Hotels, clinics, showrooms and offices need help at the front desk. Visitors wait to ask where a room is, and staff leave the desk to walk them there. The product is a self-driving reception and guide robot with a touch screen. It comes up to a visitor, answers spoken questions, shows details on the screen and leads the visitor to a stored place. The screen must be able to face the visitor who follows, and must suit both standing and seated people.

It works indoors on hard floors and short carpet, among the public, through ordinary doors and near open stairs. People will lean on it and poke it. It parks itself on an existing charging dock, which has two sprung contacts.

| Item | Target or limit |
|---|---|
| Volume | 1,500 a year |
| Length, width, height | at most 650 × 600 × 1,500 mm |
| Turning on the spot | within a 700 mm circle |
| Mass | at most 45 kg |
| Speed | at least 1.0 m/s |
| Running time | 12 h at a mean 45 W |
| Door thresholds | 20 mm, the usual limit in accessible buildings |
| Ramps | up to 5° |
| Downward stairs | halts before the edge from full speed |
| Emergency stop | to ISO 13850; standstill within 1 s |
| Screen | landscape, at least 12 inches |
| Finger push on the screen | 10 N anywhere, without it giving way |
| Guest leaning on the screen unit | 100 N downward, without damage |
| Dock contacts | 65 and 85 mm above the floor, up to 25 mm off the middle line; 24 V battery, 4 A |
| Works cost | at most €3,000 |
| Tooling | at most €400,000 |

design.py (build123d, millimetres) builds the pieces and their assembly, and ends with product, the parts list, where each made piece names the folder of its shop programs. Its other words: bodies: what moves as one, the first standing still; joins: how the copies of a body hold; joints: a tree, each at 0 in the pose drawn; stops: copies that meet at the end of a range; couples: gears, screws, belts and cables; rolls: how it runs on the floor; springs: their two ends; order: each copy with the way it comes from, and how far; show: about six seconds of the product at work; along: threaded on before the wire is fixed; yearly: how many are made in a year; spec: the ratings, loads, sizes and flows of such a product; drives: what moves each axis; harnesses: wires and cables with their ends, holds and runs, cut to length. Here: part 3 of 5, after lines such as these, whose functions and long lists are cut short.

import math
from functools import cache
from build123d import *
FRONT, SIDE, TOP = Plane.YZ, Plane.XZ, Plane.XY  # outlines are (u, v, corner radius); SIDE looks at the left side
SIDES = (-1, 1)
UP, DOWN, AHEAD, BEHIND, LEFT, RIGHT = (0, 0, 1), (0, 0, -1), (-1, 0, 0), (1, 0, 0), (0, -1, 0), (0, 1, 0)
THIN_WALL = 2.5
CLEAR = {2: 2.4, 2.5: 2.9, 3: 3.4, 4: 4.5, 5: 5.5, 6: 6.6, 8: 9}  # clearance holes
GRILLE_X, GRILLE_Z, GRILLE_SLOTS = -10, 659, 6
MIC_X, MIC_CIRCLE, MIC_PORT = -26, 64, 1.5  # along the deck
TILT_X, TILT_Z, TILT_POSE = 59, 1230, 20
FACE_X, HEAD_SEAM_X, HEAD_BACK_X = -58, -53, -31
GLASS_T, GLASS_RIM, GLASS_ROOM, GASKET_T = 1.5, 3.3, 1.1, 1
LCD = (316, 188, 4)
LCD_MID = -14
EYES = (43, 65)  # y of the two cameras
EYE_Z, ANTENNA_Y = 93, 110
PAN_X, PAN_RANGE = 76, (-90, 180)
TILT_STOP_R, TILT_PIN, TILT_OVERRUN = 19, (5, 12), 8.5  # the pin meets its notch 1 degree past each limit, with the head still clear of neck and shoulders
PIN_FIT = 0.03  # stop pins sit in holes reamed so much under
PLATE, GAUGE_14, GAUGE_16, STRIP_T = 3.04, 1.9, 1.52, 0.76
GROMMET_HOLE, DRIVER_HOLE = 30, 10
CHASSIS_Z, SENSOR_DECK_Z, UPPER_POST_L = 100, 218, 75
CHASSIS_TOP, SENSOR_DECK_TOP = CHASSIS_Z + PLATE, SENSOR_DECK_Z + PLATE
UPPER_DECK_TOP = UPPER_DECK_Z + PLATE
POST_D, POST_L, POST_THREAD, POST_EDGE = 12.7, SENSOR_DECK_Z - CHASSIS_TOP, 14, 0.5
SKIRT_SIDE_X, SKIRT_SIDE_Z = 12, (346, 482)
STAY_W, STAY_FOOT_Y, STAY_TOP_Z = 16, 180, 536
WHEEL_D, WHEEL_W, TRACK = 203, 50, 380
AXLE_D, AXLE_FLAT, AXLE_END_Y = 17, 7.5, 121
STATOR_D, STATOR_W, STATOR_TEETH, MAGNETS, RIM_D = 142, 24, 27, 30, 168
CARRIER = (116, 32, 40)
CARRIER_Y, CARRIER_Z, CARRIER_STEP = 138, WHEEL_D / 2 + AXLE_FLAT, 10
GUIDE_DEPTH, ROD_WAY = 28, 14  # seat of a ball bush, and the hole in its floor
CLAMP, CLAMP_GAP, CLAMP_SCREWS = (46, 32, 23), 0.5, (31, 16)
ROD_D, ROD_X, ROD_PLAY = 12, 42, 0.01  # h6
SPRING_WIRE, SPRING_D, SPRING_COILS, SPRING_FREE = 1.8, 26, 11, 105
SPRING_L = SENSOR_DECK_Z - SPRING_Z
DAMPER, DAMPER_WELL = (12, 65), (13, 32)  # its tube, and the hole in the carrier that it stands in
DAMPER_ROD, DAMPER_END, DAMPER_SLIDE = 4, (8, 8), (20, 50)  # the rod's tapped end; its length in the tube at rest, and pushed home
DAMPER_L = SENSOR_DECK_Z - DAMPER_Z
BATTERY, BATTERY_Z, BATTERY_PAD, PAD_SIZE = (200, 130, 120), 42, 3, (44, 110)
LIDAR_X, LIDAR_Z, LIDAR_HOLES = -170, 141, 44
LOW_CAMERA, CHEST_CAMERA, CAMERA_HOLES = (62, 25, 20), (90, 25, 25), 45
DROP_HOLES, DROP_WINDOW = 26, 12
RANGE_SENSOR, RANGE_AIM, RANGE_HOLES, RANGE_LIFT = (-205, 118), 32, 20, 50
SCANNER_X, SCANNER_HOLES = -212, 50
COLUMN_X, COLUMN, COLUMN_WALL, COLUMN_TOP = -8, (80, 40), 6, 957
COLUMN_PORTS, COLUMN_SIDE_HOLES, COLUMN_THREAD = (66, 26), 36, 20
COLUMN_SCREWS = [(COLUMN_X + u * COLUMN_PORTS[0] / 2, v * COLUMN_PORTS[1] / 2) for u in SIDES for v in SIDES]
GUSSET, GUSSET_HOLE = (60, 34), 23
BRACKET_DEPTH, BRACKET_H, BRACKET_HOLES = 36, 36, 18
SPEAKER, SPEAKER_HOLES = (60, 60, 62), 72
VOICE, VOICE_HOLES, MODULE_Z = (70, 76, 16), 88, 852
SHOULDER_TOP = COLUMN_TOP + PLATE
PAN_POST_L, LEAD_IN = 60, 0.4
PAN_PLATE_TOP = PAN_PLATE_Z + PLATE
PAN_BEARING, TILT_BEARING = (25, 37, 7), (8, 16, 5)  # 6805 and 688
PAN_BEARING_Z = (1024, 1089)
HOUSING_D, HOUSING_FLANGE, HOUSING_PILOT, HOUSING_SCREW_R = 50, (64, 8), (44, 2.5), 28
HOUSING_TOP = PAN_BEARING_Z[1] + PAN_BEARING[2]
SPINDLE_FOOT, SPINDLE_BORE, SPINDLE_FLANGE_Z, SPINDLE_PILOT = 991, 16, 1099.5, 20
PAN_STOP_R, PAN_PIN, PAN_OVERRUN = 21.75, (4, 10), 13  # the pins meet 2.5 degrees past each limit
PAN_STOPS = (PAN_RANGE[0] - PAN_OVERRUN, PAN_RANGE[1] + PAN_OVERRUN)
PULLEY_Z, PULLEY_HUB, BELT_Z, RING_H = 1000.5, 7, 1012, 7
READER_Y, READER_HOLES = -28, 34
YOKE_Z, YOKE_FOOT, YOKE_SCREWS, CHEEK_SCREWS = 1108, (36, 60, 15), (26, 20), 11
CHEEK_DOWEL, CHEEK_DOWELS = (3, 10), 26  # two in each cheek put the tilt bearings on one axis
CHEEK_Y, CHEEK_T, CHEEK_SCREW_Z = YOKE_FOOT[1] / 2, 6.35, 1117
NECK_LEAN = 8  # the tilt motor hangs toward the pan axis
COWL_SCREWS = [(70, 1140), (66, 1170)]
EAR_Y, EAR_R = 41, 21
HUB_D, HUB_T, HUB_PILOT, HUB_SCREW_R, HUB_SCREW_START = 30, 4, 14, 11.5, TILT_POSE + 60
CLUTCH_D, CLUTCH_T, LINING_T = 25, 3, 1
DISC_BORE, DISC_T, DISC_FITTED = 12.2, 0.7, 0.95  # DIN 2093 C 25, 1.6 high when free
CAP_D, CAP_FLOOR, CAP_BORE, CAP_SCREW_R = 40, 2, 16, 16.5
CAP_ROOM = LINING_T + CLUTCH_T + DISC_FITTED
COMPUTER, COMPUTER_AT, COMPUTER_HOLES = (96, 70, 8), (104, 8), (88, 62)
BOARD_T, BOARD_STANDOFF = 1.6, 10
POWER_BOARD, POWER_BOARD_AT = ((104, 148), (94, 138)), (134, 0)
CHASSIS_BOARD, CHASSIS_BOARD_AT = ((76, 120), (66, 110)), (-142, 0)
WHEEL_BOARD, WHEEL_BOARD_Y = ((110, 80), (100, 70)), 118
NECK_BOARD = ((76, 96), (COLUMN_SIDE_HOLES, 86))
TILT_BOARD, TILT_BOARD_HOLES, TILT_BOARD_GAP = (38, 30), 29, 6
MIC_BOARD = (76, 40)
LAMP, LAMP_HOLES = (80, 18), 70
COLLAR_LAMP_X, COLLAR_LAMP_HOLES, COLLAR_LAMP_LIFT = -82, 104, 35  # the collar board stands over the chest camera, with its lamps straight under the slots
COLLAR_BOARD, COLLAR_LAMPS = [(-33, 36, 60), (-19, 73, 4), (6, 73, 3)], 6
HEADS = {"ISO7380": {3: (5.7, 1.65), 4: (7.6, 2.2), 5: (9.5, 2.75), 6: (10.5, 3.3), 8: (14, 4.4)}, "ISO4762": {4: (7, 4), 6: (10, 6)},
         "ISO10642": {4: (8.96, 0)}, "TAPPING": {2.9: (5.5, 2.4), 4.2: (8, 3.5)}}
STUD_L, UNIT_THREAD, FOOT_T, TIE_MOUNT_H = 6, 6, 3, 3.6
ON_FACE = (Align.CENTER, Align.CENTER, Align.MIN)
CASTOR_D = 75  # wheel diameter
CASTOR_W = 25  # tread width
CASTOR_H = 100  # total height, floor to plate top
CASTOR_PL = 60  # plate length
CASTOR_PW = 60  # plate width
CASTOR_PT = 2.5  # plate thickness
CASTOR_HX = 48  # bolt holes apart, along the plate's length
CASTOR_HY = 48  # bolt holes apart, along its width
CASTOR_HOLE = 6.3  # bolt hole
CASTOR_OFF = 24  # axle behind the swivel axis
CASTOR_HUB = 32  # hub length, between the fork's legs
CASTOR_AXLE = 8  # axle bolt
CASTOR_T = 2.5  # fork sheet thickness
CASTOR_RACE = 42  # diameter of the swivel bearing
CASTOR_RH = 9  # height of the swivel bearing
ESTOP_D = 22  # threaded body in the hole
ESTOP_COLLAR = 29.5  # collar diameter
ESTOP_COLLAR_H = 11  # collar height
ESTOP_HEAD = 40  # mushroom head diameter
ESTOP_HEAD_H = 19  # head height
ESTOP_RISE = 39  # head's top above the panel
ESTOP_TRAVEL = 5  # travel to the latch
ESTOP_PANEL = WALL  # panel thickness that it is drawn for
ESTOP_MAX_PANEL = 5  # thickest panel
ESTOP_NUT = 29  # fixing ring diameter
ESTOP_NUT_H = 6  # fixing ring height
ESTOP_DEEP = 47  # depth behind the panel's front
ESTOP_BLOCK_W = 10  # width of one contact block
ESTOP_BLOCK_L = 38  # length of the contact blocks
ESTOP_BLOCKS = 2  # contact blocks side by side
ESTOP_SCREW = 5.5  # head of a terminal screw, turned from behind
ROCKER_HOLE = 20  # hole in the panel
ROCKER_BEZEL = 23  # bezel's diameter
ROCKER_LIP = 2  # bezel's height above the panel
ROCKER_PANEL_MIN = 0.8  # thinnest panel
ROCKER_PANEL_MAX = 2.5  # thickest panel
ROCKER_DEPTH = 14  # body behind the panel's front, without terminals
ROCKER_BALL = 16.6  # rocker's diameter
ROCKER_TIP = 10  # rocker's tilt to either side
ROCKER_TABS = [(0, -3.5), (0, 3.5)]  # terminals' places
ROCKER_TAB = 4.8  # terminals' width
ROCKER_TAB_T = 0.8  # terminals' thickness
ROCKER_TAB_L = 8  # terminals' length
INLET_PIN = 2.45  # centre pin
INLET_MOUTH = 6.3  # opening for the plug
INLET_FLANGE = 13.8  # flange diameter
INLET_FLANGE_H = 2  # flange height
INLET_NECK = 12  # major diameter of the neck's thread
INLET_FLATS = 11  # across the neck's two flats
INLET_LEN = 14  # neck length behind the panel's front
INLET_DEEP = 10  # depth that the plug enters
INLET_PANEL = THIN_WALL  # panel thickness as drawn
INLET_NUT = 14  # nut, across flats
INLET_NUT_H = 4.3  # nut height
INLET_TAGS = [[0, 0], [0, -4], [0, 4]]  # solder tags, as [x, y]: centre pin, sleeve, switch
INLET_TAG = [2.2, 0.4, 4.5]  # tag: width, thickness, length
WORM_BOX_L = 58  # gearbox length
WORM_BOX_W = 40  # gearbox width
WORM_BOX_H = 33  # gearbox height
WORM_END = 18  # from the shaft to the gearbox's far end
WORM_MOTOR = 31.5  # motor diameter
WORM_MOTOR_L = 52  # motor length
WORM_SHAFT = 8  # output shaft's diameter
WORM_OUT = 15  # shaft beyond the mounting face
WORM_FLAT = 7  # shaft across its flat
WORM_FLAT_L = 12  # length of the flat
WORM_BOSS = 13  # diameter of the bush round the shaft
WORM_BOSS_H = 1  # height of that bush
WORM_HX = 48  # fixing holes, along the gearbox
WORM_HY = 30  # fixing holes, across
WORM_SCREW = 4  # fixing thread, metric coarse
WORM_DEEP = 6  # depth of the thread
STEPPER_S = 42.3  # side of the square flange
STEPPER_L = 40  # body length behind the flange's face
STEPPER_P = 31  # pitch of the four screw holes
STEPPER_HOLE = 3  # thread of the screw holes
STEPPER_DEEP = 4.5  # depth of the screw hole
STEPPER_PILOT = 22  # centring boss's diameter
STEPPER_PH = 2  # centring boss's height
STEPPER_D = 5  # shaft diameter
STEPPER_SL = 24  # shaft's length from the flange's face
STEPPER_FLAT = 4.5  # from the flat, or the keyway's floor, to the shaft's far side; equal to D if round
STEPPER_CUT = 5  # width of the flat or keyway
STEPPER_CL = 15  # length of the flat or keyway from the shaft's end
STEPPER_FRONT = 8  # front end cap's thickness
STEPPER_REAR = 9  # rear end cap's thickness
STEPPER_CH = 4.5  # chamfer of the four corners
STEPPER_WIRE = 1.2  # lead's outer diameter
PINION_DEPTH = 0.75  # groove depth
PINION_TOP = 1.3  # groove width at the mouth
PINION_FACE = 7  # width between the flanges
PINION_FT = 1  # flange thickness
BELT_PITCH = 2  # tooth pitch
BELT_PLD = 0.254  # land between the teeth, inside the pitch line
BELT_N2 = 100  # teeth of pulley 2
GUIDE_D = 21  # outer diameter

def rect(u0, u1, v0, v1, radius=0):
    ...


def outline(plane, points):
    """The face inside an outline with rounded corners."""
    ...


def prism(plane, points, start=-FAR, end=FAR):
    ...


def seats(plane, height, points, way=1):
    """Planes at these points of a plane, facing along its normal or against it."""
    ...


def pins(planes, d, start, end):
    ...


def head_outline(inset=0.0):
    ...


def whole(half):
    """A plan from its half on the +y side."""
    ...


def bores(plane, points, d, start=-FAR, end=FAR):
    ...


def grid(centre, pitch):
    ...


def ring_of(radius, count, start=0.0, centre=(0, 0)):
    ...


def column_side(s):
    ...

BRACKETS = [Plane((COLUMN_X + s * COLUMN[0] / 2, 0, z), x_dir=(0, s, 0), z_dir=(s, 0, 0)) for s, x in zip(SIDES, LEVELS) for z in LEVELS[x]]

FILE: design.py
COLUMN_TAPS = {  # thread, seats
    "bracket": (5, [seat for plane in BRACKETS for seat in seats(plane, 0, grid((0, 0), (0, BRACKET_HOLES)))]),
    "gusset": (5, [seat for s in SIDES for seat in seats(column_side(s), 0, grid((0, UPPER_DECK_TOP + GUSSET_HOLE), (COLUMN_SIDE_HOLES, 0)))]),
    "stay": (5, [seat for s in SIDES for seat in seats(column_side(s), 0, [(s * (COLUMN_X - SKIRT_SIDE_X), STAY_TOP_Z)])]),
    "speaker": (3, [seat for s in SIDES for seat in seats(column_side(s), 0, grid((0, GRILLE_Z), (0, SPEAKER_HOLES)))]),
    "voice": (3, seats(column_side(-1), 0, grid((0, MODULE_Z), (0, VOICE_HOLES)))),
    "board": (3, seats(column_side(1), 0, grid((0, MODULE_Z), NECK_BOARD[1])))}


def column_section():
    with BuildSketch() as section:
        RectangleRounded(*COLUMN, 3)
        with BuildSketch(mode=Mode.SUBTRACT) as hollow:
            Rectangle(COLUMN[0] - 2 * COLUMN_WALL, COLUMN_PORTS[1] - 12)
            Rectangle(COLUMN_PORTS[0] - 12, COLUMN[1] - 2 * COLUMN_WALL)
            fillet(hollow.vertices(), 3)
        with GridLocations(*COLUMN_PORTS, 2, 2):
            Circle(2.5, mode=Mode.SUBTRACT)
    return section.sketch

def make_column():
    with BuildPart() as column:
        extrude(Pos(COLUMN_X, 0, SENSOR_DECK_TOP) * column_section(), COLUMN_TOP - SENSOR_DECK_TOP)
        add([*bores(TOP, COLUMN_SCREWS, 6, 0, SENSOR_DECK_TOP + COLUMN_THREAD), *bores(TOP, COLUMN_SCREWS, 6, COLUMN_TOP - COLUMN_THREAD)], mode=Mode.SUBTRACT)
        add([hole for d, planes in COLUMN_TAPS.values() for hole in pins(planes, d, -COLUMN_WALL - 1, 1)], mode=Mode.SUBTRACT)
    return column.part


def tapped_bar(d, length):
    """A round bar with an M6 thread in each end."""
    with BuildPart() as bar:
        Cylinder(d / 2, length, align=ON_FACE)
        chamfer(bar.edges().filter_by(GeomType.CIRCLE), POST_EDGE)
        for end in (TOP, Plane((0, 0, length), z_dir=(0, 0, -1))):
            add([*pins([end], 6, 0, POST_THREAD), *pins([end], 5, POST_THREAD, POST_THREAD + 4)], mode=Mode.SUBTRACT)
    return bar.part


def make_lower_post():
    return tapped_bar(POST_D, POST_L)


def make_upper_post():
    return tapped_bar(POST_D, UPPER_POST_L)


def make_guide_rod():
    return tapped_bar(ROD_D - ROD_PLAY, POST_L)


def stepped(start, *steps, edge=LEAD_IN):
    """(radius, z) along a turned face: steps are (diameter, z where it ends). Both end edges are broken; edge is negative in a bore."""
    points = []
    for d, end in steps:
        ramp = 1 if points and abs(d / 2 - points[-1][0]) < 0.1 else 0  # onto a bearing's seat
        points += [(d / 2, start + ramp), (d / 2, end)]
        start = end
    (r0, z0), (r1, z1) = points[0], points[-1]
    return [(r0 - edge, z0), (r0, z0 + abs(edge)), *points[1:-1], (r1, z1 - abs(edge)), (r1 - edge, z1)]


SEAT_FIT, LIGHT_FIT, SLIP_FIT = 0.02, 0.008, 0.02  # tight in the pan housing (N7); tight in the cheeks (M7) and on the shafts (k5); play
HOUSING_FOOT = PAN_PLATE_TOP - HOUSING_PILOT[1]
HOUSING_OUTSIDE = stepped(HOUSING_FOOT, (HOUSING_PILOT[0], PAN_PLATE_TOP), (HOUSING_FLANGE[0], PAN_PLATE_TOP + HOUSING_FLANGE[1]), (HOUSING_D, HOUSING_TOP))
HOUSING_INSIDE = stepped(HOUSING_FOOT, (PAN_BEARING[1] - SEAT_FIT, PAN_BEARING_Z[0] + PAN_BEARING[2]), (PAN_BEARING[1] - 3, PAN_BEARING_Z[1]), (PAN_BEARING[1] + SLIP_FIT, HOUSING_TOP), edge=-LEAD_IN)
# Each pan bearing is pressed by one ring, the lower into the housing and the upper onto the spindle; the other ring slides, so no force goes through the balls
SPINDLE_OUTSIDE = stepped(SPINDLE_FOOT, (PAN_BEARING[0] - SLIP_FIT, PAN_BEARING_Z[1] - 1), (PAN_BEARING[0] + LIGHT_FIT, HOUSING_TOP),
                          (28, SPINDLE_FLANGE_Z), (HOUSING_D, YOKE_Z), (SPINDLE_PILOT - 0.05, YOKE_Z + 3))
SPINDLE_INSIDE = stepped(SPINDLE_FOOT, (SPINDLE_BORE, YOKE_Z + 3), edge=-LEAD_IN)
CIRCLIP_SEAT = (23.9, 1.3)  # DIN 471 groove
HUB_NOSE = EAR_Y + PLATE - CHEEK_Y - CHEEK_T  # from the ear's outside to the bearing
HUB_STEPS = ((HUB_PILOT, HUB_NOSE - 1), (10.5, HUB_NOSE))
DRIVE_HUB_BACK, CAP_BACK = -LINING_T - CLUTCH_T, -CAP_ROOM - CAP_FLOOR
DRIVE_HUB_NOSE = HUB_NOSE - 0.3  # stands off its bearing, so that the lining takes the whole spring
DRIVE_HUB_OUTSIDE = stepped(DRIVE_HUB_BACK, (CLUTCH_D, -LINING_T), HUB_STEPS[0], (HUB_STEPS[1][0], DRIVE_HUB_NOSE), edge=0.3)
CAP_OUTSIDE = stepped(CAP_BACK, (CAP_D, 0))
CAP_INSIDE = stepped(CAP_BACK, (CAP_BORE, -CAP_ROOM), (CLUTCH_D + 0.4, 0), edge=-LEAD_IN)
PIVOT_END = HUB_NOSE + CHEEK_T + TILT_BOARD_GAP - 2.2
PIVOT_PLAY = 0.03  # the idle pivot slides into its bearing by hand; only the outer ring is pressed, on the bench
IDLE_HUB_OUTSIDE = stepped(-HUB_T, (HUB_D, 0), *HUB_STEPS, (TILT_BEARING[0] - PIVOT_PLAY, PIVOT_END), edge=0.3)
MAGNET = (6, 2.5)
PAN_STOP_HOLES, PIN_DEPTH = [ring_of(PAN_STOP_R, 1, turn)[0] for turn in PAN_STOPS], 7


def make_pan_housing():
    with BuildPart() as housing:
        revolve(outline(SIDE, HOUSING_OUTSIDE + HOUSING_INSIDE[::-1]))
        add(bores(TOP, ring_of(HOUSING_SCREW_R, 4, 45), 4), mode=Mode.SUBTRACT)
        add(bores(TOP, PAN_STOP_HOLES, PAN_PIN[0] - PIN_FIT, HOUSING_TOP - PIN_DEPTH), mode=Mode.SUBTRACT)
    return housing.part


def make_pan_spindle():
    with BuildPart() as spindle:
        revolve(outline(SIDE, SPINDLE_OUTSIDE + SPINDLE_INSIDE[::-1]))
        revolve(outline(SIDE, rect(CIRCLIP_SEAT[0] / 2, 20, PAN_BEARING_Z[0] - CIRCLIP_SEAT[1], PAN_BEARING_Z[0])), mode=Mode.SUBTRACT)
        add([*bores(TOP, grid((0, 0), YOKE_SCREWS), 4), *bores(TOP, [(PAN_STOP_R, 0)], PAN_PIN[0] - PIN_FIT)], mode=Mode.SUBTRACT)
    return spindle.part


def d_bore():
    """The section of the tilt motor's shaft."""
    with BuildSketch() as section:
        Circle((WORM_SHAFT + SLIP_FIT) / 2)
        with Locations((WORM_FLAT + SLIP_FIT / 2, 0)):
            Rectangle(WORM_SHAFT, WORM_SHAFT, mode=Mode.SUBTRACT)
    return section.sketch


def make_drive_hub():
    with BuildPart() as hub:
        revolve(outline(SIDE, [(0, DRIVE_HUB_BACK), *DRIVE_HUB_OUTSIDE, (0, DRIVE_HUB_NOSE)]))
        extrude(d_bore(), 20, both=True, mode=Mode.SUBTRACT)
    return hub.part


def make_clutch_cap():
    with BuildPart() as cap:
        revolve(outline(SIDE, CAP_OUTSIDE + CAP_INSIDE[::-1]))
        add(bores(TOP, ring_of(CAP_SCREW_R, 3), CLEAR[3]), mode=Mode.SUBTRACT)
    return cap.part


def make_idle_hub():
    with BuildPart() as hub:
        revolve(outline(SIDE, [(0, -HUB_T), *IDLE_HUB_OUTSIDE, (0, PIVOT_END)]))
        add([*bores(TOP, [(0, 0)], MAGNET[0] + 0.1, PIVOT_END - MAGNET[1]), *bores(TOP, ring_of(HUB_SCREW_R, 3), CLEAR[3])], mode=Mode.SUBTRACT)
    return hub.part


def make_axle_carrier():
    with BuildPart() as carrier:
        with BuildSketch():
            RectangleRounded(*CARRIER[:2], 4)
        extrude(amount=CARRIER[2])
        with GridLocations(CLAMP[0] + CARRIER[0], 0, 2, 1):
            Box(CARRIER[0], CARRIER[1], CARRIER_STEP, align=ON_FACE, mode=Mode.SUBTRACT)
        with Locations((0, 0, CARRIER[2])):
            with GridLocations(2 * ROD_X, 0, 2, 1):
                CounterBoreHole(ROD_WAY / 2, (GUIDE_D + SLIP_FIT) / 2, GUIDE_DEPTH)
            with GridLocations(*CLAMP_SCREWS, 2, 2):
                Hole(CLEAR[6] / 2)
            CounterBoreHole(4 / 2, DAMPER_WELL[0] / 2, DAMPER_WELL[1])
        chamfer([rim for rim in carrier.edges().filter_by(GeomType.CIRCLE).group_by(Axis.Z)[-1] if rim.radius > GUIDE_D / 2], LEAD_IN)
    return carrier.part


def make_axle_clamp():
    """The axle lies in its bed; the gap to the carrier lets the screws squeeze the flat."""
    with BuildPart() as clamp:
        with BuildSketch(SIDE):
            RectangleRounded(CLAMP[0], CLAMP[2], 2, align=(Align.CENTER, Align.MAX))
            SlotCenterToCenter(2 * (AXLE_FLAT - CLAMP_GAP), AXLE_D, rotation=90, mode=Mode.SUBTRACT)
        extrude(amount=CLAMP[1] / 2, both=True)
        with GridLocations(*CLAMP_SCREWS, 2, 2):
            Hole(6 / 2)
    return clamp.part


YOKE_TAPS, YOKE_THREAD = [seat for way in SIDES for seat in seats(SIDE, way * CHEEK_Y, grid((0, CHEEK_SCREW_Z - YOKE_Z), (CHEEK_SCREWS, 0)), way)], 10
YOKE_DOWELS = [seat for way in SIDES for seat in seats(SIDE, way * CHEEK_Y, grid((0, CHEEK_SCREW_Z - YOKE_Z), (CHEEK_DOWELS, 0)), way)]


def make_yoke_foot():
    with BuildPart() as foot:
        with BuildSketch():
            RectangleRounded(*YOKE_FOOT[:2], 2)
        extrude(amount=YOKE_FOOT[2])
        with Locations((0, 0, YOKE_FOOT[2])):
            Hole(SPINDLE_PILOT / 2)
            with GridLocations(*YOKE_SCREWS, 2, 2):
                CounterBoreHole(CLEAR[4] / 2, 4, 5)
        add([*pins(YOKE_TAPS, 4, -YOKE_THREAD, 0), *pins(YOKE_TAPS, 3.3, -YOKE_THREAD - 1.4, -YOKE_THREAD)], mode=Mode.SUBTRACT)
        add(pins(YOKE_DOWELS, CHEEK_DOWEL[0] - PIN_FIT, -PIN_DEPTH, 0), mode=Mode.SUBTRACT)
    return foot.part


def leaning(points):
    """Points about the tilt axis, turned as the neck leans."""
    return [(*tuple(Vector(*p[:2]).rotate(Axis.Z, NECK_LEAN))[:2], *p[2:]) for p in points]


CHEEK = [*[(PAN_X - TILT_X + s * YOKE_FOOT[0] / 2, YOKE_Z + 3 - TILT_Z, 2) for s in SIDES], *leaning([(24.5, -45, 40), (24.5, 19.5, 12), (-24.5, 19.5, 12), (-24.5, -45, 40)])]
CHEEK_FOOT_HOLES = grid((PAN_X - TILT_X, CHEEK_SCREW_Z - TILT_Z), (CHEEK_SCREWS, 0))
CHEEK_DOWEL_HOLES = grid((PAN_X - TILT_X, CHEEK_SCREW_Z - TILT_Z), (CHEEK_DOWELS, 0))
WORM_HOLES = leaning(grid((0, WORM_END - WORM_BOX_L / 2), (WORM_HY, WORM_HX)))
COWL_HOLES = [(x - TILT_X, z - TILT_Z) for x, z in COWL_SCREWS]
SUNK_HEAD = (8, 2.5)  # counterbore for an M4 button head


def cheek(way, sunk, tapped, pinned=()):
    """A side of the yoke, about the tilt axis. Its inner face is z = 0, and it stands toward way."""
    with BuildPart() as side:
        extrude(outline(TOP, CHEEK), way * CHEEK_T)
        with Locations(*seats(TOP, way * CHEEK_T, [(0, 0)], way)):
            CounterBoreHole(WORM_BOSS / 2 + 0.5, (TILT_BEARING[1] - LIGHT_FIT) / 2, TILT_BEARING[2])
        with Locations(*seats(TOP, way * CHEEK_T, sunk, way)):
            CounterBoreHole(CLEAR[4] / 2, SUNK_HEAD[0] / 2, SUNK_HEAD[1])
        add(bores(TOP, tapped, 3) + bores(TOP, pinned, TILT_PIN[0] - PIN_FIT) + bores(TOP, CHEEK_DOWEL_HOLES, CHEEK_DOWEL[0] + SLIP_FIT), mode=Mode.SUBTRACT)
    return side.part


def make_drive_cheek():
    return cheek(-1, CHEEK_FOOT_HOLES + WORM_HOLES, COWL_HOLES, [(TILT_STOP_R, 0)])


def make_idle_cheek():
    return cheek(1, CHEEK_FOOT_HOLES, COWL_HOLES + grid((0, 0), (TILT_BOARD_HOLES, 0)))


def make_wheel_spring():  # the coil's envelope
    return sleeve(SPRING_D - 2 * SPRING_WIRE, SPRING_D, SPRING_L)


# ---------------------------------------------------------------- bare boards

def bare_board(size, pitch):
    with BuildPart() as board:
        with BuildSketch():
            RectangleRounded(*size, 3)
            with Locations(*grid((0, 0), pitch)):
                Circle(1.6, mode=Mode.SUBTRACT)
        extrude(amount=BOARD_T)
    return board.part


def make_power_board():
    return bare_board(*POWER_BOARD)


def make_chassis_board():
    return bare_board(*CHASSIS_BOARD)


def make_wheel_board():
    return bare_board(*WHEEL_BOARD)


def make_neck_board():
    return bare_board(*NECK_BOARD)


def make_light_board():
    return bare_board(LAMP, (LAMP_HOLES, 0))


def make_collar_board():
    with BuildPart() as board:
        extrude(outline(TOP, whole(COLLAR_BOARD)), BOARD_T)
        with GridLocations(0, COLLAR_LAMP_HOLES, 1, 2):
            Hole(1.6)
    return board.part


def make_tilt_encoder_board():
    return bare_board(TILT_BOARD, (TILT_BOARD_HOLES, 0))


def mic_ring(port, thickness):
    with BuildPart() as ring:
        with BuildSketch():
            Circle(MIC_BOARD[0] / 2)
            Circle(MIC_BOARD[1] / 2, mode=Mode.SUBTRACT)
            if port:
                with PolarLocations(MIC_CIRCLE / 2, 6, 30):
                    Circle(port / 2, mode=Mode.SUBTRACT)
        extrude(amount=thickness)
    return ring.part


def make_microphone_board():
    return mic_ring(0, BOARD_T)


def make_microphone_gasket():  # double-sided foam tape
    return mic_ring(4, GASKET_T)


# ---------------------------------------------------------------- standard parts

@cache
def sleeve(bore, outside, length):
    with BuildPart() as part:
        Cylinder(outside / 2, length, align=ON_FACE)
        if bore:
            Hole(bore / 2)
    return part.part


@cache
def screw(name):
    """A screw by its standard's name; the face that bears, or the top of a countersunk head, is z = 0."""
    kind, size = name.split()
    d, length = map(float, size.lstrip("M").split("x"))
    r, high = HEADS[kind][d][0] / 2, HEADS[kind][d][1]
    tip = [(0.1 * d, -length), (d / 2, 0.8 * d - length)] if kind == "TAPPING" else [(0.4 * d, -length), (d / 2, 0.1 * d - length)]
    head = {"ISO4762": [(d / 2, 0), (r, 0), (r, high)], "ISO10642": [(d / 2, d / 2 - r), (r, 0)]}.get(kind, [(d / 2, 0), (r, 0), (r, high * 0.55, high * 0.6), (r * 0.5, high)])
    with BuildPart() as part:
        revolve(outline(SIDE, [(0, -length), *tip, *head, (0, high)]))
        with BuildSketch(TOP.offset(high)):
            if kind == "TAPPING":
                Rectangle(d * 0.9, d * 0.2)
                Rectangle(d * 0.2, d * 0.9)
            else:
                RegularPolygon(d * 0.32, 6, major_radius=False)
        extrude(amount=-d * 0.4, mode=Mode.SUBTRACT)
    return part.part


@cache
def hexagon(flats, height, thread, depth=None, stud=0):
    """A nut, or with depth and stud a male-female standoff."""
    with BuildPart() as part:
        with BuildSketch():
            RegularPolygon(flats / 2, 6, major_radius=False)
        extrude(amount=height)
        with Locations((0, 0, height)):
            Hole(thread / 2, depth)
        if stud:
            add(pins([TOP], thread, -stud, 0))
    return part.part


def standoff(d, length):
    return hexagon({3: 5.5, 4: 7}[d], length, d, min(length - 0.8, 10), STUD_L)


def make_set_screw():
    with BuildPart() as grub:
        add(pins([TOP], 4, -6, 0))
        with BuildSketch():
            RegularPolygon(1, 6, major_radius=False)
        extrude(amount=-2, mode=Mode.SUBTRACT)
    return grub.part


def clinch_nut(thread, hole, outside):
    with BuildPart() as nut:
        revolve(outline(SIDE, [(thread / 2, -0.9), (hole / 2, -0.9), (hole / 2, 0), (outside / 2, 0), (outside / 2, 2), (thread / 2, 2)]))
    return nut.part


def lock_nut(flats, height, thread, overall):
    with BuildPart() as nut:
        add(hexagon(flats, height, thread))
        with Locations((0, 0, height)):
            Cone(0.47 * flats, 0.4 * flats, overall - height, align=ON_FACE)
        Hole(thread / 2)
    return nut.part


def bearing_ring(size, outer):
    bore, outside, width = size
    ring = (outside - bore) * 0.32
    return sleeve(bore + ring + 0.2, outside, width) if outer else sleeve(bore, bore + ring, width)


def make_grommet():
    r = GROMMET_HOLE / 2
    with BuildPart() as grommet:
        revolve(outline(SIDE, [(r - 3, -2, 1.5), (r + 1.4, -2, 0.8), (r + 1.4, 0), (r, 0), (r, PLATE), (r + 1.4, PLATE), (r + 1.4, PLATE + 2, 0.8), (r - 3, PLATE + 2, 1.5)]))
    return grommet.part


def make_disc_spring():
    """As fitted: its outer edge stands on z = 0."""
    with BuildPart() as disc:
        revolve(outline(SIDE, [(CLUTCH_D / 2, 0), (CLUTCH_D / 2, DISC_T), (DISC_BORE / 2, DISC_FITTED), (DISC_BORE / 2, DISC_FITTED - DISC_T)]))
    return disc.part


def make_tie_mount():
    with BuildPart() as mount:
        Box(12, 12, 1, align=ON_FACE)
        Box(8, 5, TIE_MOUNT_H, align=ON_FACE)
        with Locations((0, 0, 1)):
            Box(4, 5, 1.4, align=ON_FACE, mode=Mode.SUBTRACT)
    return mount.part


# ---------------------------------------------------------------- bought units

SOCKETS = {  # in each unit's own frame: plug, middle of the mouth, way out, way along the pins
    "Lidar": [("JST GH 4", (33, 0, 12), BEHIND, RIGHT)],
    "Low camera": [("USB-C", (-LOW_CAMERA[0] / 2, 0, 10), AHEAD, RIGHT)],
    "Chest camera": [("USB-C", (-20, -CHEST_CAMERA[1] / 2, 14), LEFT, BEHIND)],
    "Battery": [("XT60", (BATTERY[0] / 2, 0, 96), BEHIND, RIGHT), ("JST PH 2", (BATTERY[0] / 2, -20, 104), BEHIND, RIGHT)],
    "Drop sensor": [("JST GH 3", (0, 0, 12), UP, RIGHT)],
    "Stair sensor": [("JST GH 4", (0, 0, 12), UP, RIGHT)],
    "Range sensor": [("JST GH 4", (-5, 0, 11), BEHIND, RIGHT)],
    "Floor scanner": [("JST PH 4", (-14, 28, 30), UP, RIGHT)],
    "Dock receiver": [("JST GH 3", (0, 0, 9), UP, BEHIND)],
    "Speaker box": [("JST PH 2", (20, SPEAKER[1] / 2, 16), RIGHT, BEHIND)],
    "Pan reader": [("JST GH 5", (-12, 0, 18), AHEAD, RIGHT)],
    "Head camera": [("JST SH 4", (20, 0, 3), BEHIND, RIGHT)],
    "Display panel": [("FFC 40", (FACE_X + GLASS_T + LCD[2] + 1.5, COMPUTER_AT[0], -85), UP, RIGHT)],
    "Voice module": [*[(by, (x, -VOICE[1] / 2, 9), LEFT, BEHIND) for by, x in (("USB-C", -15), ("JST PH 2", 20), ("JST PH 2", -29))], ("JST XH 2", (-VOICE[0] / 2, -10, 9), AHEAD, RIGHT),
                     *[(by, (x, VOICE[1] / 2, 9), RIGHT, BEHIND) for by, x in (("USB-C", -20), ("JST GH 7", 20))], ("JST GH 3", (VOICE[0] / 2, -2, 9), BEHIND, RIGHT)],
    "Computer": [("JST GH 7", (-39, 20, 5.4), AHEAD, RIGHT),
                 *[(by, (x, s * COMPUTER[1] / 2, 5), (0, s, 0), BEHIND) for by, x, s in (("FFC 40", 0, -1), ("JST SH 4", 0, 1), ("U.FL", 30, 1))]]}


def sockets(name):
    """The pockets that a unit's plugs go into."""
    pockets = []
    for by, at, out, row in SOCKETS[name]:
        kind, _, count = by.rpartition(" ")
        n = int(count) if kind else 0
        wide, high, deep = {"JST GH": (1.25 * n + 1.4, 4.4, 3), "JST PH": (2 * n + 2, 4.7, 4.5), "JST SH": (n + 2, 3, 3), "JST XH": (2.5 * n + 2.5, 5.9, 5),
                            "XT60": (15.7, 8.4, 8), "FFC": (n / 2 + 1, 0.6, 3), "USB-C": (8.5, 2.7, 6.5), "U.FL": (2, 2, 0.8)}[kind or by]
        pockets.append(prism(Plane(at, x_dir=row, z_dir=out), rect(-wide / 2, wide / 2, -high / 2, high / 2), -deep, 0))
    return pockets


def make_hub_stator():
    """Axle, spider and laminations; z runs outward from the wheel's middle, and the flat faces +x."""
    inner_end, half = AXLE_END_Y - TRACK / 2, STATOR_W / 2
    with BuildPart() as stator:
        revolve(outline(SIDE, [(4.5, inner_end), (AXLE_D / 2, inner_end), (AXLE_D / 2, -10), (11, -10), (11, -2), (46, -2), (46, -half), (52, -half), (52, half), (46, half), (46, 2), (11, 2), (11, 10), (AXLE_D / 2, 10), (AXLE_D / 2, 20), (0, 20), (0, -6), (4.5, -6)]))
        with BuildSketch():
            with PolarLocations(60, STATOR_TEETH):
                Rectangle(18, 5)
            with PolarLocations(STATOR_D / 2 - 1.5, STATOR_TEETH):
                Rectangle(2.4, 13)
        extrude(amount=half, both=True)
        extrude(outline(TOP.offset(inner_end), rect(AXLE_FLAT, AXLE_D, -AXLE_D, AXLE_D)), CARRIER[1] + 1.2, mode=Mode.SUBTRACT)
    return stator.part


def make_hub_winding():
    with BuildPart() as winding:
        with PolarLocations(60, STATOR_TEETH):
            Box(14, 11, STATOR_W + 8)
        revolve(outline(SIDE, rect(54, 58, -STATOR_W / 2 - 5, -STATOR_W / 2 - 3)))
        with PolarLocations(60, STATOR_TEETH):
            Box(16, 5, STATOR_W, mode=Mode.SUBTRACT)
    return winding.part


def make_hub_rotor():
    """Rim, both end covers and the magnets."""
    iron, rim = STATOR_D / 2 + 4.5, RIM_D / 2
    with BuildPart() as rotor:
        revolve(outline(SIDE, [(0, 24), (rim - 4, 24), (rim, 21), (rim, -21), (rim - 4, -24), (9.5, -24), (9.5, -21), (15, -21), (15, -20), (17.5, -20), (17.5, -10), (22, -10), (24, -20), (iron, -20), (iron, 20), (24, 20), (22, 10), (17.5, 10), (17.5, 20), (15, 20), (15, 21), (0, 21)]))
        with PolarLocations(iron - 1.5, MAGNETS):
            Box(4.6, 13, STATOR_W)
    return rotor.part


def make_hub_tyre():
    with BuildPart() as tyre:
        revolve(outline(SIDE, [(RIM_D / 2, -WHEEL_W / 2), (WHEEL_D / 2, -WHEEL_W / 2, 12), (WHEEL_D / 2, WHEEL_W / 2, 12), (RIM_D / 2, WHEEL_W / 2)]))
        for z in (-7, 7):
            revolve(outline(SIDE, rect(WHEEL_D / 2 - 2, WHEEL_D, z - 1.5, z + 1.5)), mode=Mode.SUBTRACT)
    return tyre.part


def make_damper_tube():
    with BuildPart() as tube:
        Cylinder(DAMPER[0] / 2, DAMPER[1], align=ON_FACE)
        chamfer(tube.edges().filter_by(GeomType.CIRCLE), LEAD_IN)
        add(pins([TOP], 4, -STUD_L, 0))
        with Locations((0, 0, DAMPER[1])):
            Hole(DAMPER_ROD / 2 + 0.05, DAMPER_SLIDE[1])
            with GridLocations(0, DAMPER[0], 1, 2):  # spanner flats
                Box(DAMPER[0], 2, 12, mode=Mode.SUBTRACT)
    return tube.part


def make_damper_rod():
    with BuildPart() as rod:
        add(pins([TOP], DAMPER_ROD, DAMPER[1] - DAMPER_SLIDE[0], DAMPER_L))
        add(pins([TOP], DAMPER_END[0], DAMPER_L - DAMPER_END[1], DAMPER_L))
        with Locations((0, 0, DAMPER_L)):
            Hole(4 / 2, UNIT_THREAD)
    return rod.part


def make_battery():
    with BuildPart() as battery:
        Box(*BATTERY, align=ON_FACE)
        fillet(battery.edges(), 4)
        add(sockets("Battery"), mode=Mode.SUBTRACT)
        x, y, z = SOCKETS["Battery"][0][1]
        add(bores(FRONT, grid((y, z), (7.2, 0)), 4.5, x - 9, x - 0.5))  # the XT60's two contacts
    return battery.part


def make_lidar():
    with BuildPart() as lidar:
        with BuildSketch():
            RectangleRounded(66, 66, 12)
        extrude(amount=30)
        Cylinder(31, 66, align=ON_FACE)
        fillet(lidar.edges().sort_by(Axis.Z)[-1], 4)
        revolve(outline(SIDE, rect(30, 32, 46, 58)), mode=Mode.SUBTRACT)
        add(bores(TOP, grid((0, 0), (LIDAR_HOLES, LIDAR_HOLES)), 3, 0, UNIT_THREAD) + sockets("Lidar"), mode=Mode.SUBTRACT)
    return lidar.part


def depth_camera(name, size, face):
    """It stands on its two M3 threads, with three lenses in that face."""
    with BuildPart() as camera:
        Box(*size, align=ON_FACE)
        fillet(camera.edges().filter_by(Axis((0, 0, 0), face.z_dir)), 4)
        add([*bores(face, [(k * size[0] * 0.33, 0) for k in (-1, 0, 1)], 12, -1.5, 1), *bores(TOP, grid((0, 0), (CAMERA_HOLES, 0)), 3, 0, UNIT_THREAD), *sockets(name)], mode=Mode.SUBTRACT)
    return camera.part


def make_low_camera():
    return depth_camera("Low camera", LOW_CAMERA, TOP.offset(LOW_CAMERA[2]))


def make_chest_camera():
    return depth_camera("Chest camera", CHEST_CAMERA, Plane((0, CHEST_CAMERA[1] / 2, CHEST_CAMERA[2] / 2), x_dir=(1, 0, 0), z_dir=(0, 1, 0)))


def footed(name, case, foot, pitch, hollows=()):
    """A module in a case (x0, x1, width, height), on a foot with clearance holes for M3."""
    with BuildPart() as module:
        extrude(outline(TOP, rect(case[0], case[1], -case[2] / 2, case[2] / 2, 2)), case[3])
        with BuildSketch():
            RectangleRounded(*foot, 2)
        extrude(amount=FOOT_T)
        add([*bores(TOP, grid((0, 0), pitch), CLEAR[3]), *hollows, *sockets(name)], mode=Mode.SUBTRACT)
    return module.part


def floor_sensor(name):
    """It looks through the sheet that it stands on."""
    return footed(name, (-8, 8, 18, 12), (14, DROP_HOLES + 8), (0, DROP_HOLES), bores(TOP, grid((0, 0), (0, 6)), 4, 0, 2))


def make_drop_sensor():
    return floor_sensor("Drop sensor")


def make_stair_sensor():
    return floor_sensor("Stair sensor")


def make_range_sensor():
    return footed("Range sensor", (-30, -5, 56, 18), (14, RANGE_HOLES + 10), (0, RANGE_HOLES), bores(FRONT, grid((0, 10), (30, 0)), 10, -31, -28))


def make_floor_scanner():
    return footed("Floor scanner", (-38, -5, 76, 30), (14, SCANNER_HOLES + 10), (0, SCANNER_HOLES), bores(FRONT, grid((0, 23), (50, 0)), 6, -39, -36))


def make_speaker_box():
    cone = Solid.make_cone(9, 24, 9, TOP.offset(SPEAKER[2] - 9)) - Solid.make_sphere(9, TOP.offset(SPEAKER[2] - 13))
    return footed("Speaker box", (-SPEAKER[0] / 2, SPEAKER[0] / 2, *SPEAKER[1:]), (16, SPEAKER_HOLES + 10), (0, SPEAKER_HOLES), [cone])


def make_voice_module():
    return footed("Voice module", (-VOICE[0] / 2, VOICE[0] / 2, *VOICE[1:]), (16, VOICE_HOLES + 10), (0, VOICE_HOLES))


def make_computer():
    fins = [prism(TOP, rect(x - 1.5, x + 1.5, -26, 26), COMPUTER[2] - 3) for x in range(-30, 31, 6)]
    return footed("Computer", (-39, 39, COMPUTER[1], COMPUTER[2]), COMPUTER[:2], COMPUTER_HOLES, fins)


def make_pan_reader():
    return footed("Pan reader", (-12, 12, 14, PULLEY_Z - 0.5 - SHOULDER_TOP), (READER_HOLES + 8, 12), (READER_HOLES, 0))


def make_dock_receiver():
    with BuildPart() as receiver:
        Box(18, 18, 9, align=ON_FACE)
        add(pins([TOP], 9.6, -THIN_WALL, 0))
        add(sockets("Dock receiver"), mode=Mode.SUBTRACT)
    return receiver.part


def make_head_camera():
    with BuildPart() as camera:
        Box(40, 14, 6, align=ON_FACE)
        with GridLocations(EYES[1] - EYES[0], 0, 2, 1):
            Cylinder(4.5, 10.5, align=ON_FACE)
        add(sockets("Head camera"), mode=Mode.SUBTRACT)
    return camera.part


def make_antenna():
    with BuildPart() as antenna:
        Box(34, 10, 1, align=ON_FACE)
    return antenna.part


def make_touch_glass():
    with BuildPart() as glass:
        extrude(outline(FRONT.offset(FACE_X), head_outline(GLASS_RIM)), GLASS_T)
        add(bores(FRONT, [(y, EYE_Z) for y in EYES], 10), mode=Mode.SUBTRACT)
    return glass.part


def make_display_panel():
    with BuildPart() as panel:
        extrude(outline(FRONT.offset(FACE_X + GLASS_T), rect(-LCD[0] / 2, LCD[0] / 2, LCD_MID - LCD[1] / 2, LCD_MID + LCD[1] / 2, 1)), LCD[2])
        extrude(outline(FRONT.offset(FACE_X + GLASS_T + LCD[2]), rect(-120, 120, -100, -85)), 3)  # driver board
        add(sockets("Display panel"), mode=Mode.SUBTRACT)
    return panel.part


def make_spindle_pulley():
    tips = BELT_N2 * BELT_PITCH / (2 * math.pi) - BELT_PLD
    low, high = PULLEY_HUB + PINION_FT, PULLEY_HUB + PINION_FT + PINION_FACE
    with BuildPart() as pulley:
        revolve(outline(SIDE, [(PAN_BEARING[0] / 2, 0), (19, 0), (19, PULLEY_HUB), (tips + 2, PULLEY_HUB), (tips + 2, low), (tips, low), (tips, high), (tips + 2, high), (tips + 2, high + PINION_FT), (PAN_BEARING[0] / 2, high + PINION_FT)]))
        with BuildSketch(TOP.offset(low)):
            with PolarLocations(tips, BELT_N2):
                Rectangle(2 * PINION_DEPTH, PINION_TOP)
        extrude(amount=PINION_FACE, mode=Mode.SUBTRACT)
        add([*bores(FRONT, [(0, PULLEY_HUB / 2)], 4, 0), *bores(SIDE, [(0, PULLEY_HUB / 2)], 4, end=0)], mode=Mode.SUBTRACT)
    return pulley.part


def make_castor_plate():
    with BuildPart() as plate:
        with Locations((0, 0, -CASTOR_PT / 2)):
            Box(CASTOR_PL, CASTOR_PW, CASTOR_PT)
        fillet(plate.edges().filter_by(Axis.Z), 2.5 * CASTOR_PT)
        with GridLocations(CASTOR_HX, CASTOR_HY, 2, 2):
            Hole(CASTOR_HOLE / 2)
        with Locations((0, 0, -CASTOR_PT)):  # upper ball race
            Cone(0.36 * CASTOR_RACE, 0.46 * CASTOR_RACE, 0.45 * CASTOR_RH, rotation=(180, 0, 0), align=(Align.CENTER, Align.CENTER, Align.MIN))
        floor = CASTOR_PT + CASTOR_RH + CASTOR_T
        with Locations((0, 0, -floor / 2 - 0.2)):  # king pin, riveted under the fork
            Cylinder(CASTOR_AXLE / 2 + 1, floor + 0.4 - CASTOR_PT)
        with Locations((0, 0, -floor - 0.2)):
            Cone(0.8 * CASTOR_AXLE + 1, 0.6 * CASTOR_AXLE, 0.3 * CASTOR_AXLE, rotation=(180, 0, 0), align=(Align.CENTER, Align.CENTER, Align.MIN))
        Cylinder(0.8 * CASTOR_AXLE, CASTOR_PT, mode=Mode.SUBTRACT)  # the pin's head lies sunk in the plate
    return plate.part


def make_castor_fork():
    top, axle = -CASTOR_PT - CASTOR_RH, CASTOR_D / 2 - CASTOR_H
    with BuildPart() as fork:
        with BuildSketch(Plane.YZ):  # bent sheet: a crown and two legs
            with Locations((0, top - CASTOR_H)):
                RectangleRounded(CASTOR_HUB + 2 * CASTOR_T, 2 * CASTOR_H, 2.5 * CASTOR_T)
                RectangleRounded(CASTOR_HUB, 2 * CASTOR_H - 2 * CASTOR_T, 1.5 * CASTOR_T, mode=Mode.SUBTRACT)
        extrude(amount=2 * CASTOR_D, both=True)
        with BuildSketch(Plane.XZ):  # outline from the side
            with Locations((-CASTOR_OFF, axle)):
                Circle(1.3 * CASTOR_AXLE)
            with Locations((0, top - CASTOR_RH / 2)):
                Rectangle(CASTOR_RACE, CASTOR_RH)
            make_hull()
        extrude(amount=CASTOR_D, both=True, mode=Mode.INTERSECT)
        with Locations((0, 0, top)):  # lower ball race
            Cone(CASTOR_RACE / 2, 0.46 * CASTOR_RACE, 0.5 * CASTOR_RH, align=(Align.CENTER, Align.CENTER, Align.MIN))
        with Locations((0, 0, top)):
            Cylinder(CASTOR_AXLE / 2 + 1.1, 3 * CASTOR_RH, mode=Mode.SUBTRACT)
        with Locations(Location((-CASTOR_OFF, 0, axle), (90, 0, 0))):
            Cylinder(CASTOR_AXLE / 2, CASTOR_HUB + 2 * CASTOR_T + 1.6 * CASTOR_AXLE)
        for side in (-1, 1):  # bolt head and nut
            with BuildSketch(Plane((-CASTOR_OFF, side * (CASTOR_HUB / 2 + CASTOR_T), axle), (1, 0, 0), (0, side, 0))):
                RegularPolygon(0.8 * CASTOR_AXLE, 6, major_radius=False)
            extrude(amount=0.65 * CASTOR_AXLE)
    return fork.part

def make_castor_wheel():
    with BuildPart() as wheel:
        with Locations(Location((-CASTOR_OFF, 0, CASTOR_D / 2 - CASTOR_H), (90, 0, 0))):
            Cylinder(CASTOR_D / 2, CASTOR_W)
        fillet(wheel.edges().filter_by(GeomType.CIRCLE), 0.16 * CASTOR_W)
        for side in (-1, 1):
            with Locations(Location((-CASTOR_OFF, side * CASTOR_W / 2, CASTOR_D / 2 - CASTOR_H), (90, 0, 0))):
                Cylinder(0.38 * CASTOR_D, 0.06 * CASTOR_W, mode=Mode.SUBTRACT)  # the rim lies in from the tread
                Cylinder(0.33 * CASTOR_D, 0.6 * CASTOR_W, mode=Mode.SUBTRACT)
        with Locations(Location((-CASTOR_OFF, 0, CASTOR_D / 2 - CASTOR_H), (90, 0, 0))):
            Cylinder(0.9 * CASTOR_AXLE + 2, CASTOR_HUB - 0.4)
            Cylinder(CASTOR_AXLE / 2 + 0.1, 2 * CASTOR_HUB, mode=Mode.SUBTRACT)
    return wheel.part


def make_estop_body():
    with BuildPart() as body:
        Cylinder(ESTOP_COLLAR / 2, ESTOP_COLLAR_H, align=(Align.CENTER, Align.CENTER, Align.MIN))
        fillet(body.edges().group_by(Axis.Z)[-1], 1.2)
        Cylinder(ESTOP_D / 2, ESTOP_MAX_PANEL + ESTOP_NUT_H + 2, rotation=(180, 0, 0), align=(Align.CENTER, Align.CENTER, Align.MIN))
        with Locations((0, 0, ESTOP_COLLAR_H)):
            Cylinder(0.41 * ESTOP_D + 0.15, 2 * ESTOP_TRAVEL + 2, mode=Mode.SUBTRACT)  # the head's stem slides here
    return body.part


def make_estop_head():
    with BuildPart() as head:
        with Locations((0, 0, ESTOP_RISE - ESTOP_HEAD_H / 2)):
            Cylinder(ESTOP_HEAD / 2, ESTOP_HEAD_H)
        fillet(head.edges().group_by(Axis.Z)[-1], 0.5 * ESTOP_HEAD_H)
        fillet(head.edges().group_by(Axis.Z)[0], 1.5)
        with Locations((0, 0, ESTOP_COLLAR_H - 0.8)):
            Cylinder(0.41 * ESTOP_D, ESTOP_RISE - ESTOP_COLLAR_H - 2, align=(Align.CENTER, Align.CENTER, Align.MIN))
        with BuildSketch(Plane.XY.offset(ESTOP_RISE)):  # arrows that show the way to turn
            for a in (0, 120, 240):
                SlotArc(CenterArc((0, 0), 0.19 * ESTOP_HEAD, a, 60), 0.035 * ESTOP_HEAD)
                with Locations(Location((0.19 * ESTOP_HEAD * math.cos(math.radians(a)), 0.19 * ESTOP_HEAD * math.sin(math.radians(a)), 0), (0, 0, a + 30))):
                    RegularPolygon(0.07 * ESTOP_HEAD, 3)
        extrude(amount=-0.7, mode=Mode.SUBTRACT)
    return head.part


def make_estop_nut():
    with BuildPart() as nut:
        with Locations((0, 0, -ESTOP_PANEL - ESTOP_NUT_H / 2)):
            Cylinder(ESTOP_NUT / 2, ESTOP_NUT_H)
            with PolarLocations(ESTOP_NUT / 2, 12):
                Cylinder(0.05 * ESTOP_NUT, ESTOP_NUT_H, mode=Mode.SUBTRACT)
            Cylinder(ESTOP_D / 2, ESTOP_NUT_H, mode=Mode.SUBTRACT)
    return nut.part


def make_estop_contacts():
    top = -ESTOP_MAX_PANEL - ESTOP_NUT_H - 2
    with BuildPart() as contacts:
        with Locations((0, 0, top - 3)):
            Box(ESTOP_COLLAR, ESTOP_COLLAR, 6)  # coupling on the body's end
        fillet(contacts.edges().filter_by(Axis.Z), 2)
        with Locations((0, 0, (top - 6 - ESTOP_DEEP) / 2)):
            with GridLocations(ESTOP_BLOCK_W, 0, ESTOP_BLOCKS, 1):
                Box(ESTOP_BLOCK_W - 0.3, ESTOP_BLOCK_L, ESTOP_DEEP + top - 6)
        with GridLocations(ESTOP_BLOCK_W, ESTOP_BLOCK_L, ESTOP_BLOCKS, 2):
            with Locations((0, 0, 8 - ESTOP_DEEP)):
                Box(4.5, 12, 4.5, mode=Mode.SUBTRACT)  # the wire goes in at the block's end
        with GridLocations(ESTOP_BLOCK_W, ESTOP_BLOCK_L - 10, ESTOP_BLOCKS, 2):
            with Locations((0, 0, -ESTOP_DEEP)):
                Cylinder(ESTOP_SCREW / 2 + 0.5, 6, mode=Mode.SUBTRACT)
            with Locations((0, 0, 2.2 - ESTOP_DEEP)):
                Cylinder(ESTOP_SCREW / 2, 2.4)  # terminal screw, sunk
            with Locations((0, 0, 1 - ESTOP_DEEP)):
                Box(ESTOP_SCREW, 1, 1.6, mode=Mode.SUBTRACT)
    return contacts.part


def make_rocker_body():
    r, down = ROCKER_HOLE / 2 - 0.15, (Align.CENTER, Align.CENTER, Align.MAX)
    with BuildPart() as body:
        Cylinder(ROCKER_BEZEL / 2, ROCKER_LIP, align=(Align.CENTER, Align.CENTER, Align.MIN))
        fillet(body.edges().group_by(Axis.Z)[-1], ROCKER_LIP / 2)
        Cylinder(r, ROCKER_DEPTH, align=down)
        with BuildSketch(Plane.XZ):
            for s in (-1, 1):
                with BuildLine():
                    Polyline((s * (r - 1), -ROCKER_PANEL_MIN), (s * (r + 0.15), -ROCKER_PANEL_MIN), (s * (r + 0.9), -ROCKER_PANEL_MAX - 0.4), (s * (r - 0.2), -ROCKER_DEPTH + 1), (s * (r - 1), -ROCKER_DEPTH + 1), close=True)
                make_face()
        extrude(amount=2.5, both=True)  # sprung wings: their slope grips the hole's back edge at any panel thickness
        Sphere(ROCKER_BALL / 2 + 0.2, mode=Mode.SUBTRACT)  # the seat that the rocker tips in
        with Locations(*[(x, y, 0.5 - ROCKER_DEPTH) for x, y in ROCKER_TABS]):
            Box(ROCKER_TAB, ROCKER_TAB_T, ROCKER_TAB_L + 0.5, align=down)
        with Locations(*[Location((x, y, 3 - ROCKER_DEPTH - ROCKER_TAB_L), (90, 0, 0)) for x, y in ROCKER_TABS]):
            Cylinder(ROCKER_TAB / 6, 2, mode=Mode.SUBTRACT)
    return body.part


def make_rocker_rocker():
    r, up = ROCKER_BALL / 2, ROCKER_LIP - 0.2
    with BuildPart() as rocker:
        with Locations(Location((0, 0, 0), (ROCKER_TIP, 0, 0))):
            Sphere(r)  # a ball cut to a rocker, so that it tips in its seat without a gap
            with Locations((0, 0, -r / 2)):
                Box(2 * r, 2 * r, r, align=(Align.CENTER, Align.CENTER, Align.MAX), mode=Mode.SUBTRACT)
            for side, align in ((1, Align.MIN), (-1, Align.MAX)):
                with Locations(Location((0, 0, up), (side * ROCKER_TIP, 0, 0))):
                    Box(3 * r, 3 * r, 2 * r, align=(Align.CENTER, align, Align.MIN), mode=Mode.SUBTRACT)
            with Locations(Location((0, 0, up), (ROCKER_TIP, 0, 0))):
                with Locations((0, r / 2, 0)):
                    Box(r / 12, r / 3, 0.4, mode=Mode.SUBTRACT)  # I
            with Locations(Location((0, 0, up), (-ROCKER_TIP, 0, 0))):
                with Locations((0, -r / 2, 0)):
                    Torus(r / 6, r / 24, mode=Mode.SUBTRACT)  # O
    return rocker.part


def make_inlet_body():
    with BuildPart() as body:
        Cylinder(INLET_NECK / 2, INLET_LEN, align=(Align.CENTER, Align.CENTER, Align.MAX))
        Box(INLET_NECK, INLET_FLATS, 2 * INLET_LEN, mode=Mode.INTERSECT)  # two flats keep it from turning
        Cylinder(INLET_FLANGE / 2, INLET_FLANGE_H, align=(Align.CENTER, Align.CENTER, Align.MIN))
        chamfer(body.edges().group_by(Axis.Z)[-1], 0.5)
        with Locations((0, 0, INLET_FLANGE_H)):
            Cylinder(INLET_MOUTH / 2, INLET_DEEP, align=(Align.CENTER, Align.CENTER, Align.MAX), mode=Mode.SUBTRACT)
    return body.part


def make_inlet_metal():
    wide, thick, long = INLET_TAG
    with BuildPart() as metal:
        with Locations((0, 0, INLET_FLANGE_H - INLET_DEEP)):
            Cylinder(INLET_PIN / 2, INLET_DEEP - 1, align=(Align.CENTER, Align.CENTER, Align.MIN))
        fillet(metal.edges().group_by(Axis.Z)[-1], 0.3 * INLET_PIN)
        for x, y in INLET_TAGS:
            with Locations((x, y, -INLET_LEN - long / 2)):
                Box(wide, thick, long)
            with Locations(Location((x, y, -INLET_LEN - 0.65 * long), (90, 0, 0))):
                Cylinder(0.28 * wide, 2, mode=Mode.SUBTRACT)  # wire eye
    return metal.part


def make_inlet_nut():
    with BuildPart() as nut:
        with BuildSketch(Plane.XY.offset(-INLET_PANEL)):
            RegularPolygon(INLET_NUT / 2, 6, major_radius=False, rotation=30)
            Circle(INLET_NECK / 2 + 0.02, mode=Mode.SUBTRACT)
        extrude(amount=-INLET_NUT_H)
    return nut.part


def make_worm_gearbox():
    mid = WORM_END - WORM_BOX_L / 2
    with BuildPart() as gearbox:
        with Locations((mid, 0, -WORM_BOX_H / 2)):
            Box(WORM_BOX_L, WORM_BOX_W, WORM_BOX_H)
        fillet(gearbox.edges().filter_by(Axis.Z), 3)
        with BuildSketch(Plane.XY.offset(-2)):
            with Locations((mid, 0)):
                RectangleRounded(WORM_BOX_L, WORM_BOX_W, 3)
                RectangleRounded(WORM_BOX_L - 0.8, WORM_BOX_W - 0.8, 2.6, mode=Mode.SUBTRACT)
        extrude(amount=-0.4, mode=Mode.SUBTRACT)  # the joint under the cover plate
        with Locations((0, 0, WORM_BOSS_H / 2)):
            Cylinder(WORM_BOSS / 2, WORM_BOSS_H)
        with Locations((0, 0, -WORM_BOX_H / 2)):
            Cylinder(WORM_SHAFT / 2 + 0.05, 2 * WORM_BOX_H, mode=Mode.SUBTRACT)
        with Locations(*[(mid + x * WORM_HX / 2, y * WORM_HY / 2, -WORM_DEEP / 2) for x in (-1, 1) for y in (-1, 1)]):
            Cylinder(WORM_SCREW / 2, WORM_DEEP, mode=Mode.SUBTRACT)
    return gearbox.part


def make_worm_motor():
    back = WORM_END - WORM_BOX_L - WORM_MOTOR_L
    with BuildPart() as motor:
        with Locations(Location((back + WORM_MOTOR_L / 2, 0, -WORM_BOX_H / 2), (0, 90, 0))):
            Cylinder(WORM_MOTOR / 2, WORM_MOTOR_L)
        fillet(motor.faces().sort_by(Axis.X)[0].edges(), 1.5)
        with Locations(Location((back - 1.2, 0, -WORM_BOX_H / 2), (0, 90, 0))):
            Cylinder(WORM_MOTOR * 0.2, 2.4)  # the rear bearing
    return motor.part


def make_worm_tags():
    back = WORM_END - WORM_BOX_L - WORM_MOTOR_L
    with BuildPart() as tags:
        with Locations((back - 4, WORM_MOTOR * 0.33, -WORM_BOX_H / 2), (back - 4, -WORM_MOTOR * 0.33, -WORM_BOX_H / 2)):
            Box(8, 0.5, 2.8)
            Cylinder(0.6, 3, rotation=(90, 0, 0), mode=Mode.SUBTRACT)
    return tags.part


def make_worm_shaft():
    with BuildPart() as shaft:
        with Locations((0, 0, (WORM_OUT - WORM_BOX_H) / 2)):
            Cylinder(WORM_SHAFT / 2, WORM_OUT + WORM_BOX_H)
        chamfer(shaft.edges().filter_by(GeomType.CIRCLE), 0.4)
        with Locations((WORM_FLAT, 0, WORM_OUT - WORM_FLAT_L / 2)):
            Box(WORM_SHAFT, WORM_SHAFT, WORM_FLAT_L, mode=Mode.SUBTRACT)
    return shaft.part


def stepper_body(top, tall):
    """A length of the body behind the flange."""
    with BuildPart() as block:
        with Locations((0, 0, top - tall / 2)):
            Box(STEPPER_S, STEPPER_S, tall)
        chamfer(block.edges().filter_by(Axis.Z), STEPPER_CH)
    return block.part


def make_stepper_caps():
    with BuildPart() as caps:
        with Locations((0, 0, -STEPPER_FRONT / 2)):
            Box(STEPPER_S, STEPPER_S, STEPPER_FRONT)
        chamfer(caps.edges().filter_by(Axis.Z), STEPPER_CH)
        with Locations((0, 0, STEPPER_PH / 2)):
            Cylinder(STEPPER_PILOT / 2, STEPPER_PH)
        with Locations((0, 0, STEPPER_PH)):
            Hole(STEPPER_D / 2 + 0.1, STEPPER_PH + STEPPER_FRONT - 1)
            CounterBoreHole(STEPPER_D / 2 + 0.1, STEPPER_D * 0.9, 0.6, STEPPER_PH + 1)  # shallow recess in front of the bearing
        with Locations(*[(x, y, 0) for x in (-STEPPER_P / 2, STEPPER_P / 2) for y in (-STEPPER_P / 2, STEPPER_P / 2)]):
            Hole(STEPPER_HOLE / 2, STEPPER_DEEP)
        add(stepper_body(STEPPER_REAR - STEPPER_L, STEPPER_REAR))
        with Locations((0, -STEPPER_S / 2, STEPPER_REAR * 0.6 - STEPPER_L)):
            Box(4 * STEPPER_WIRE + 1.5, 4, STEPPER_WIRE + 1.5, mode=Mode.SUBTRACT)  # where the leads come out
        with Locations(*[(x, y, -STEPPER_L + 0.6) for x in (-STEPPER_P / 2, STEPPER_P / 2) for y in (-STEPPER_P / 2, STEPPER_P / 2)]):
            Cylinder((STEPPER_S - STEPPER_P) / 4, 1.2, mode=Mode.SUBTRACT)  # the case screws' heads lie in these
    return caps.part


def make_stepper_stator():
    return stepper_body(-STEPPER_FRONT, STEPPER_L - STEPPER_FRONT - STEPPER_REAR)


def make_stepper_shaft():
    low = 1.2 - STEPPER_FRONT
    with BuildPart() as shaft:
        with Locations((0, 0, (STEPPER_SL + low) / 2)):
            Cylinder(STEPPER_D / 2, STEPPER_SL - low)
        chamfer(shaft.edges().group_by(Axis.Z)[-1], 0.06 * STEPPER_D)
        with Locations((0, STEPPER_FLAT - STEPPER_D / 2, STEPPER_SL - STEPPER_CL / 2)):
            Box(STEPPER_CUT, STEPPER_D, STEPPER_CL, align=(Align.CENTER, Align.MIN, Align.CENTER), mode=Mode.SUBTRACT)
    return shaft.part


def make_stepper_leads():
    with BuildPart() as leads:  # the first 12 mm of about 300
        with Locations(*[Location((k * STEPPER_WIRE * 1.05, -STEPPER_S / 2 - 5, STEPPER_REAR * 0.6 - STEPPER_L), (90, 0, 0)) for k in (-1.5, -0.5, 0.5, 1.5)]):
            Cylinder(STEPPER_WIRE / 2, 14)
    return leads.part
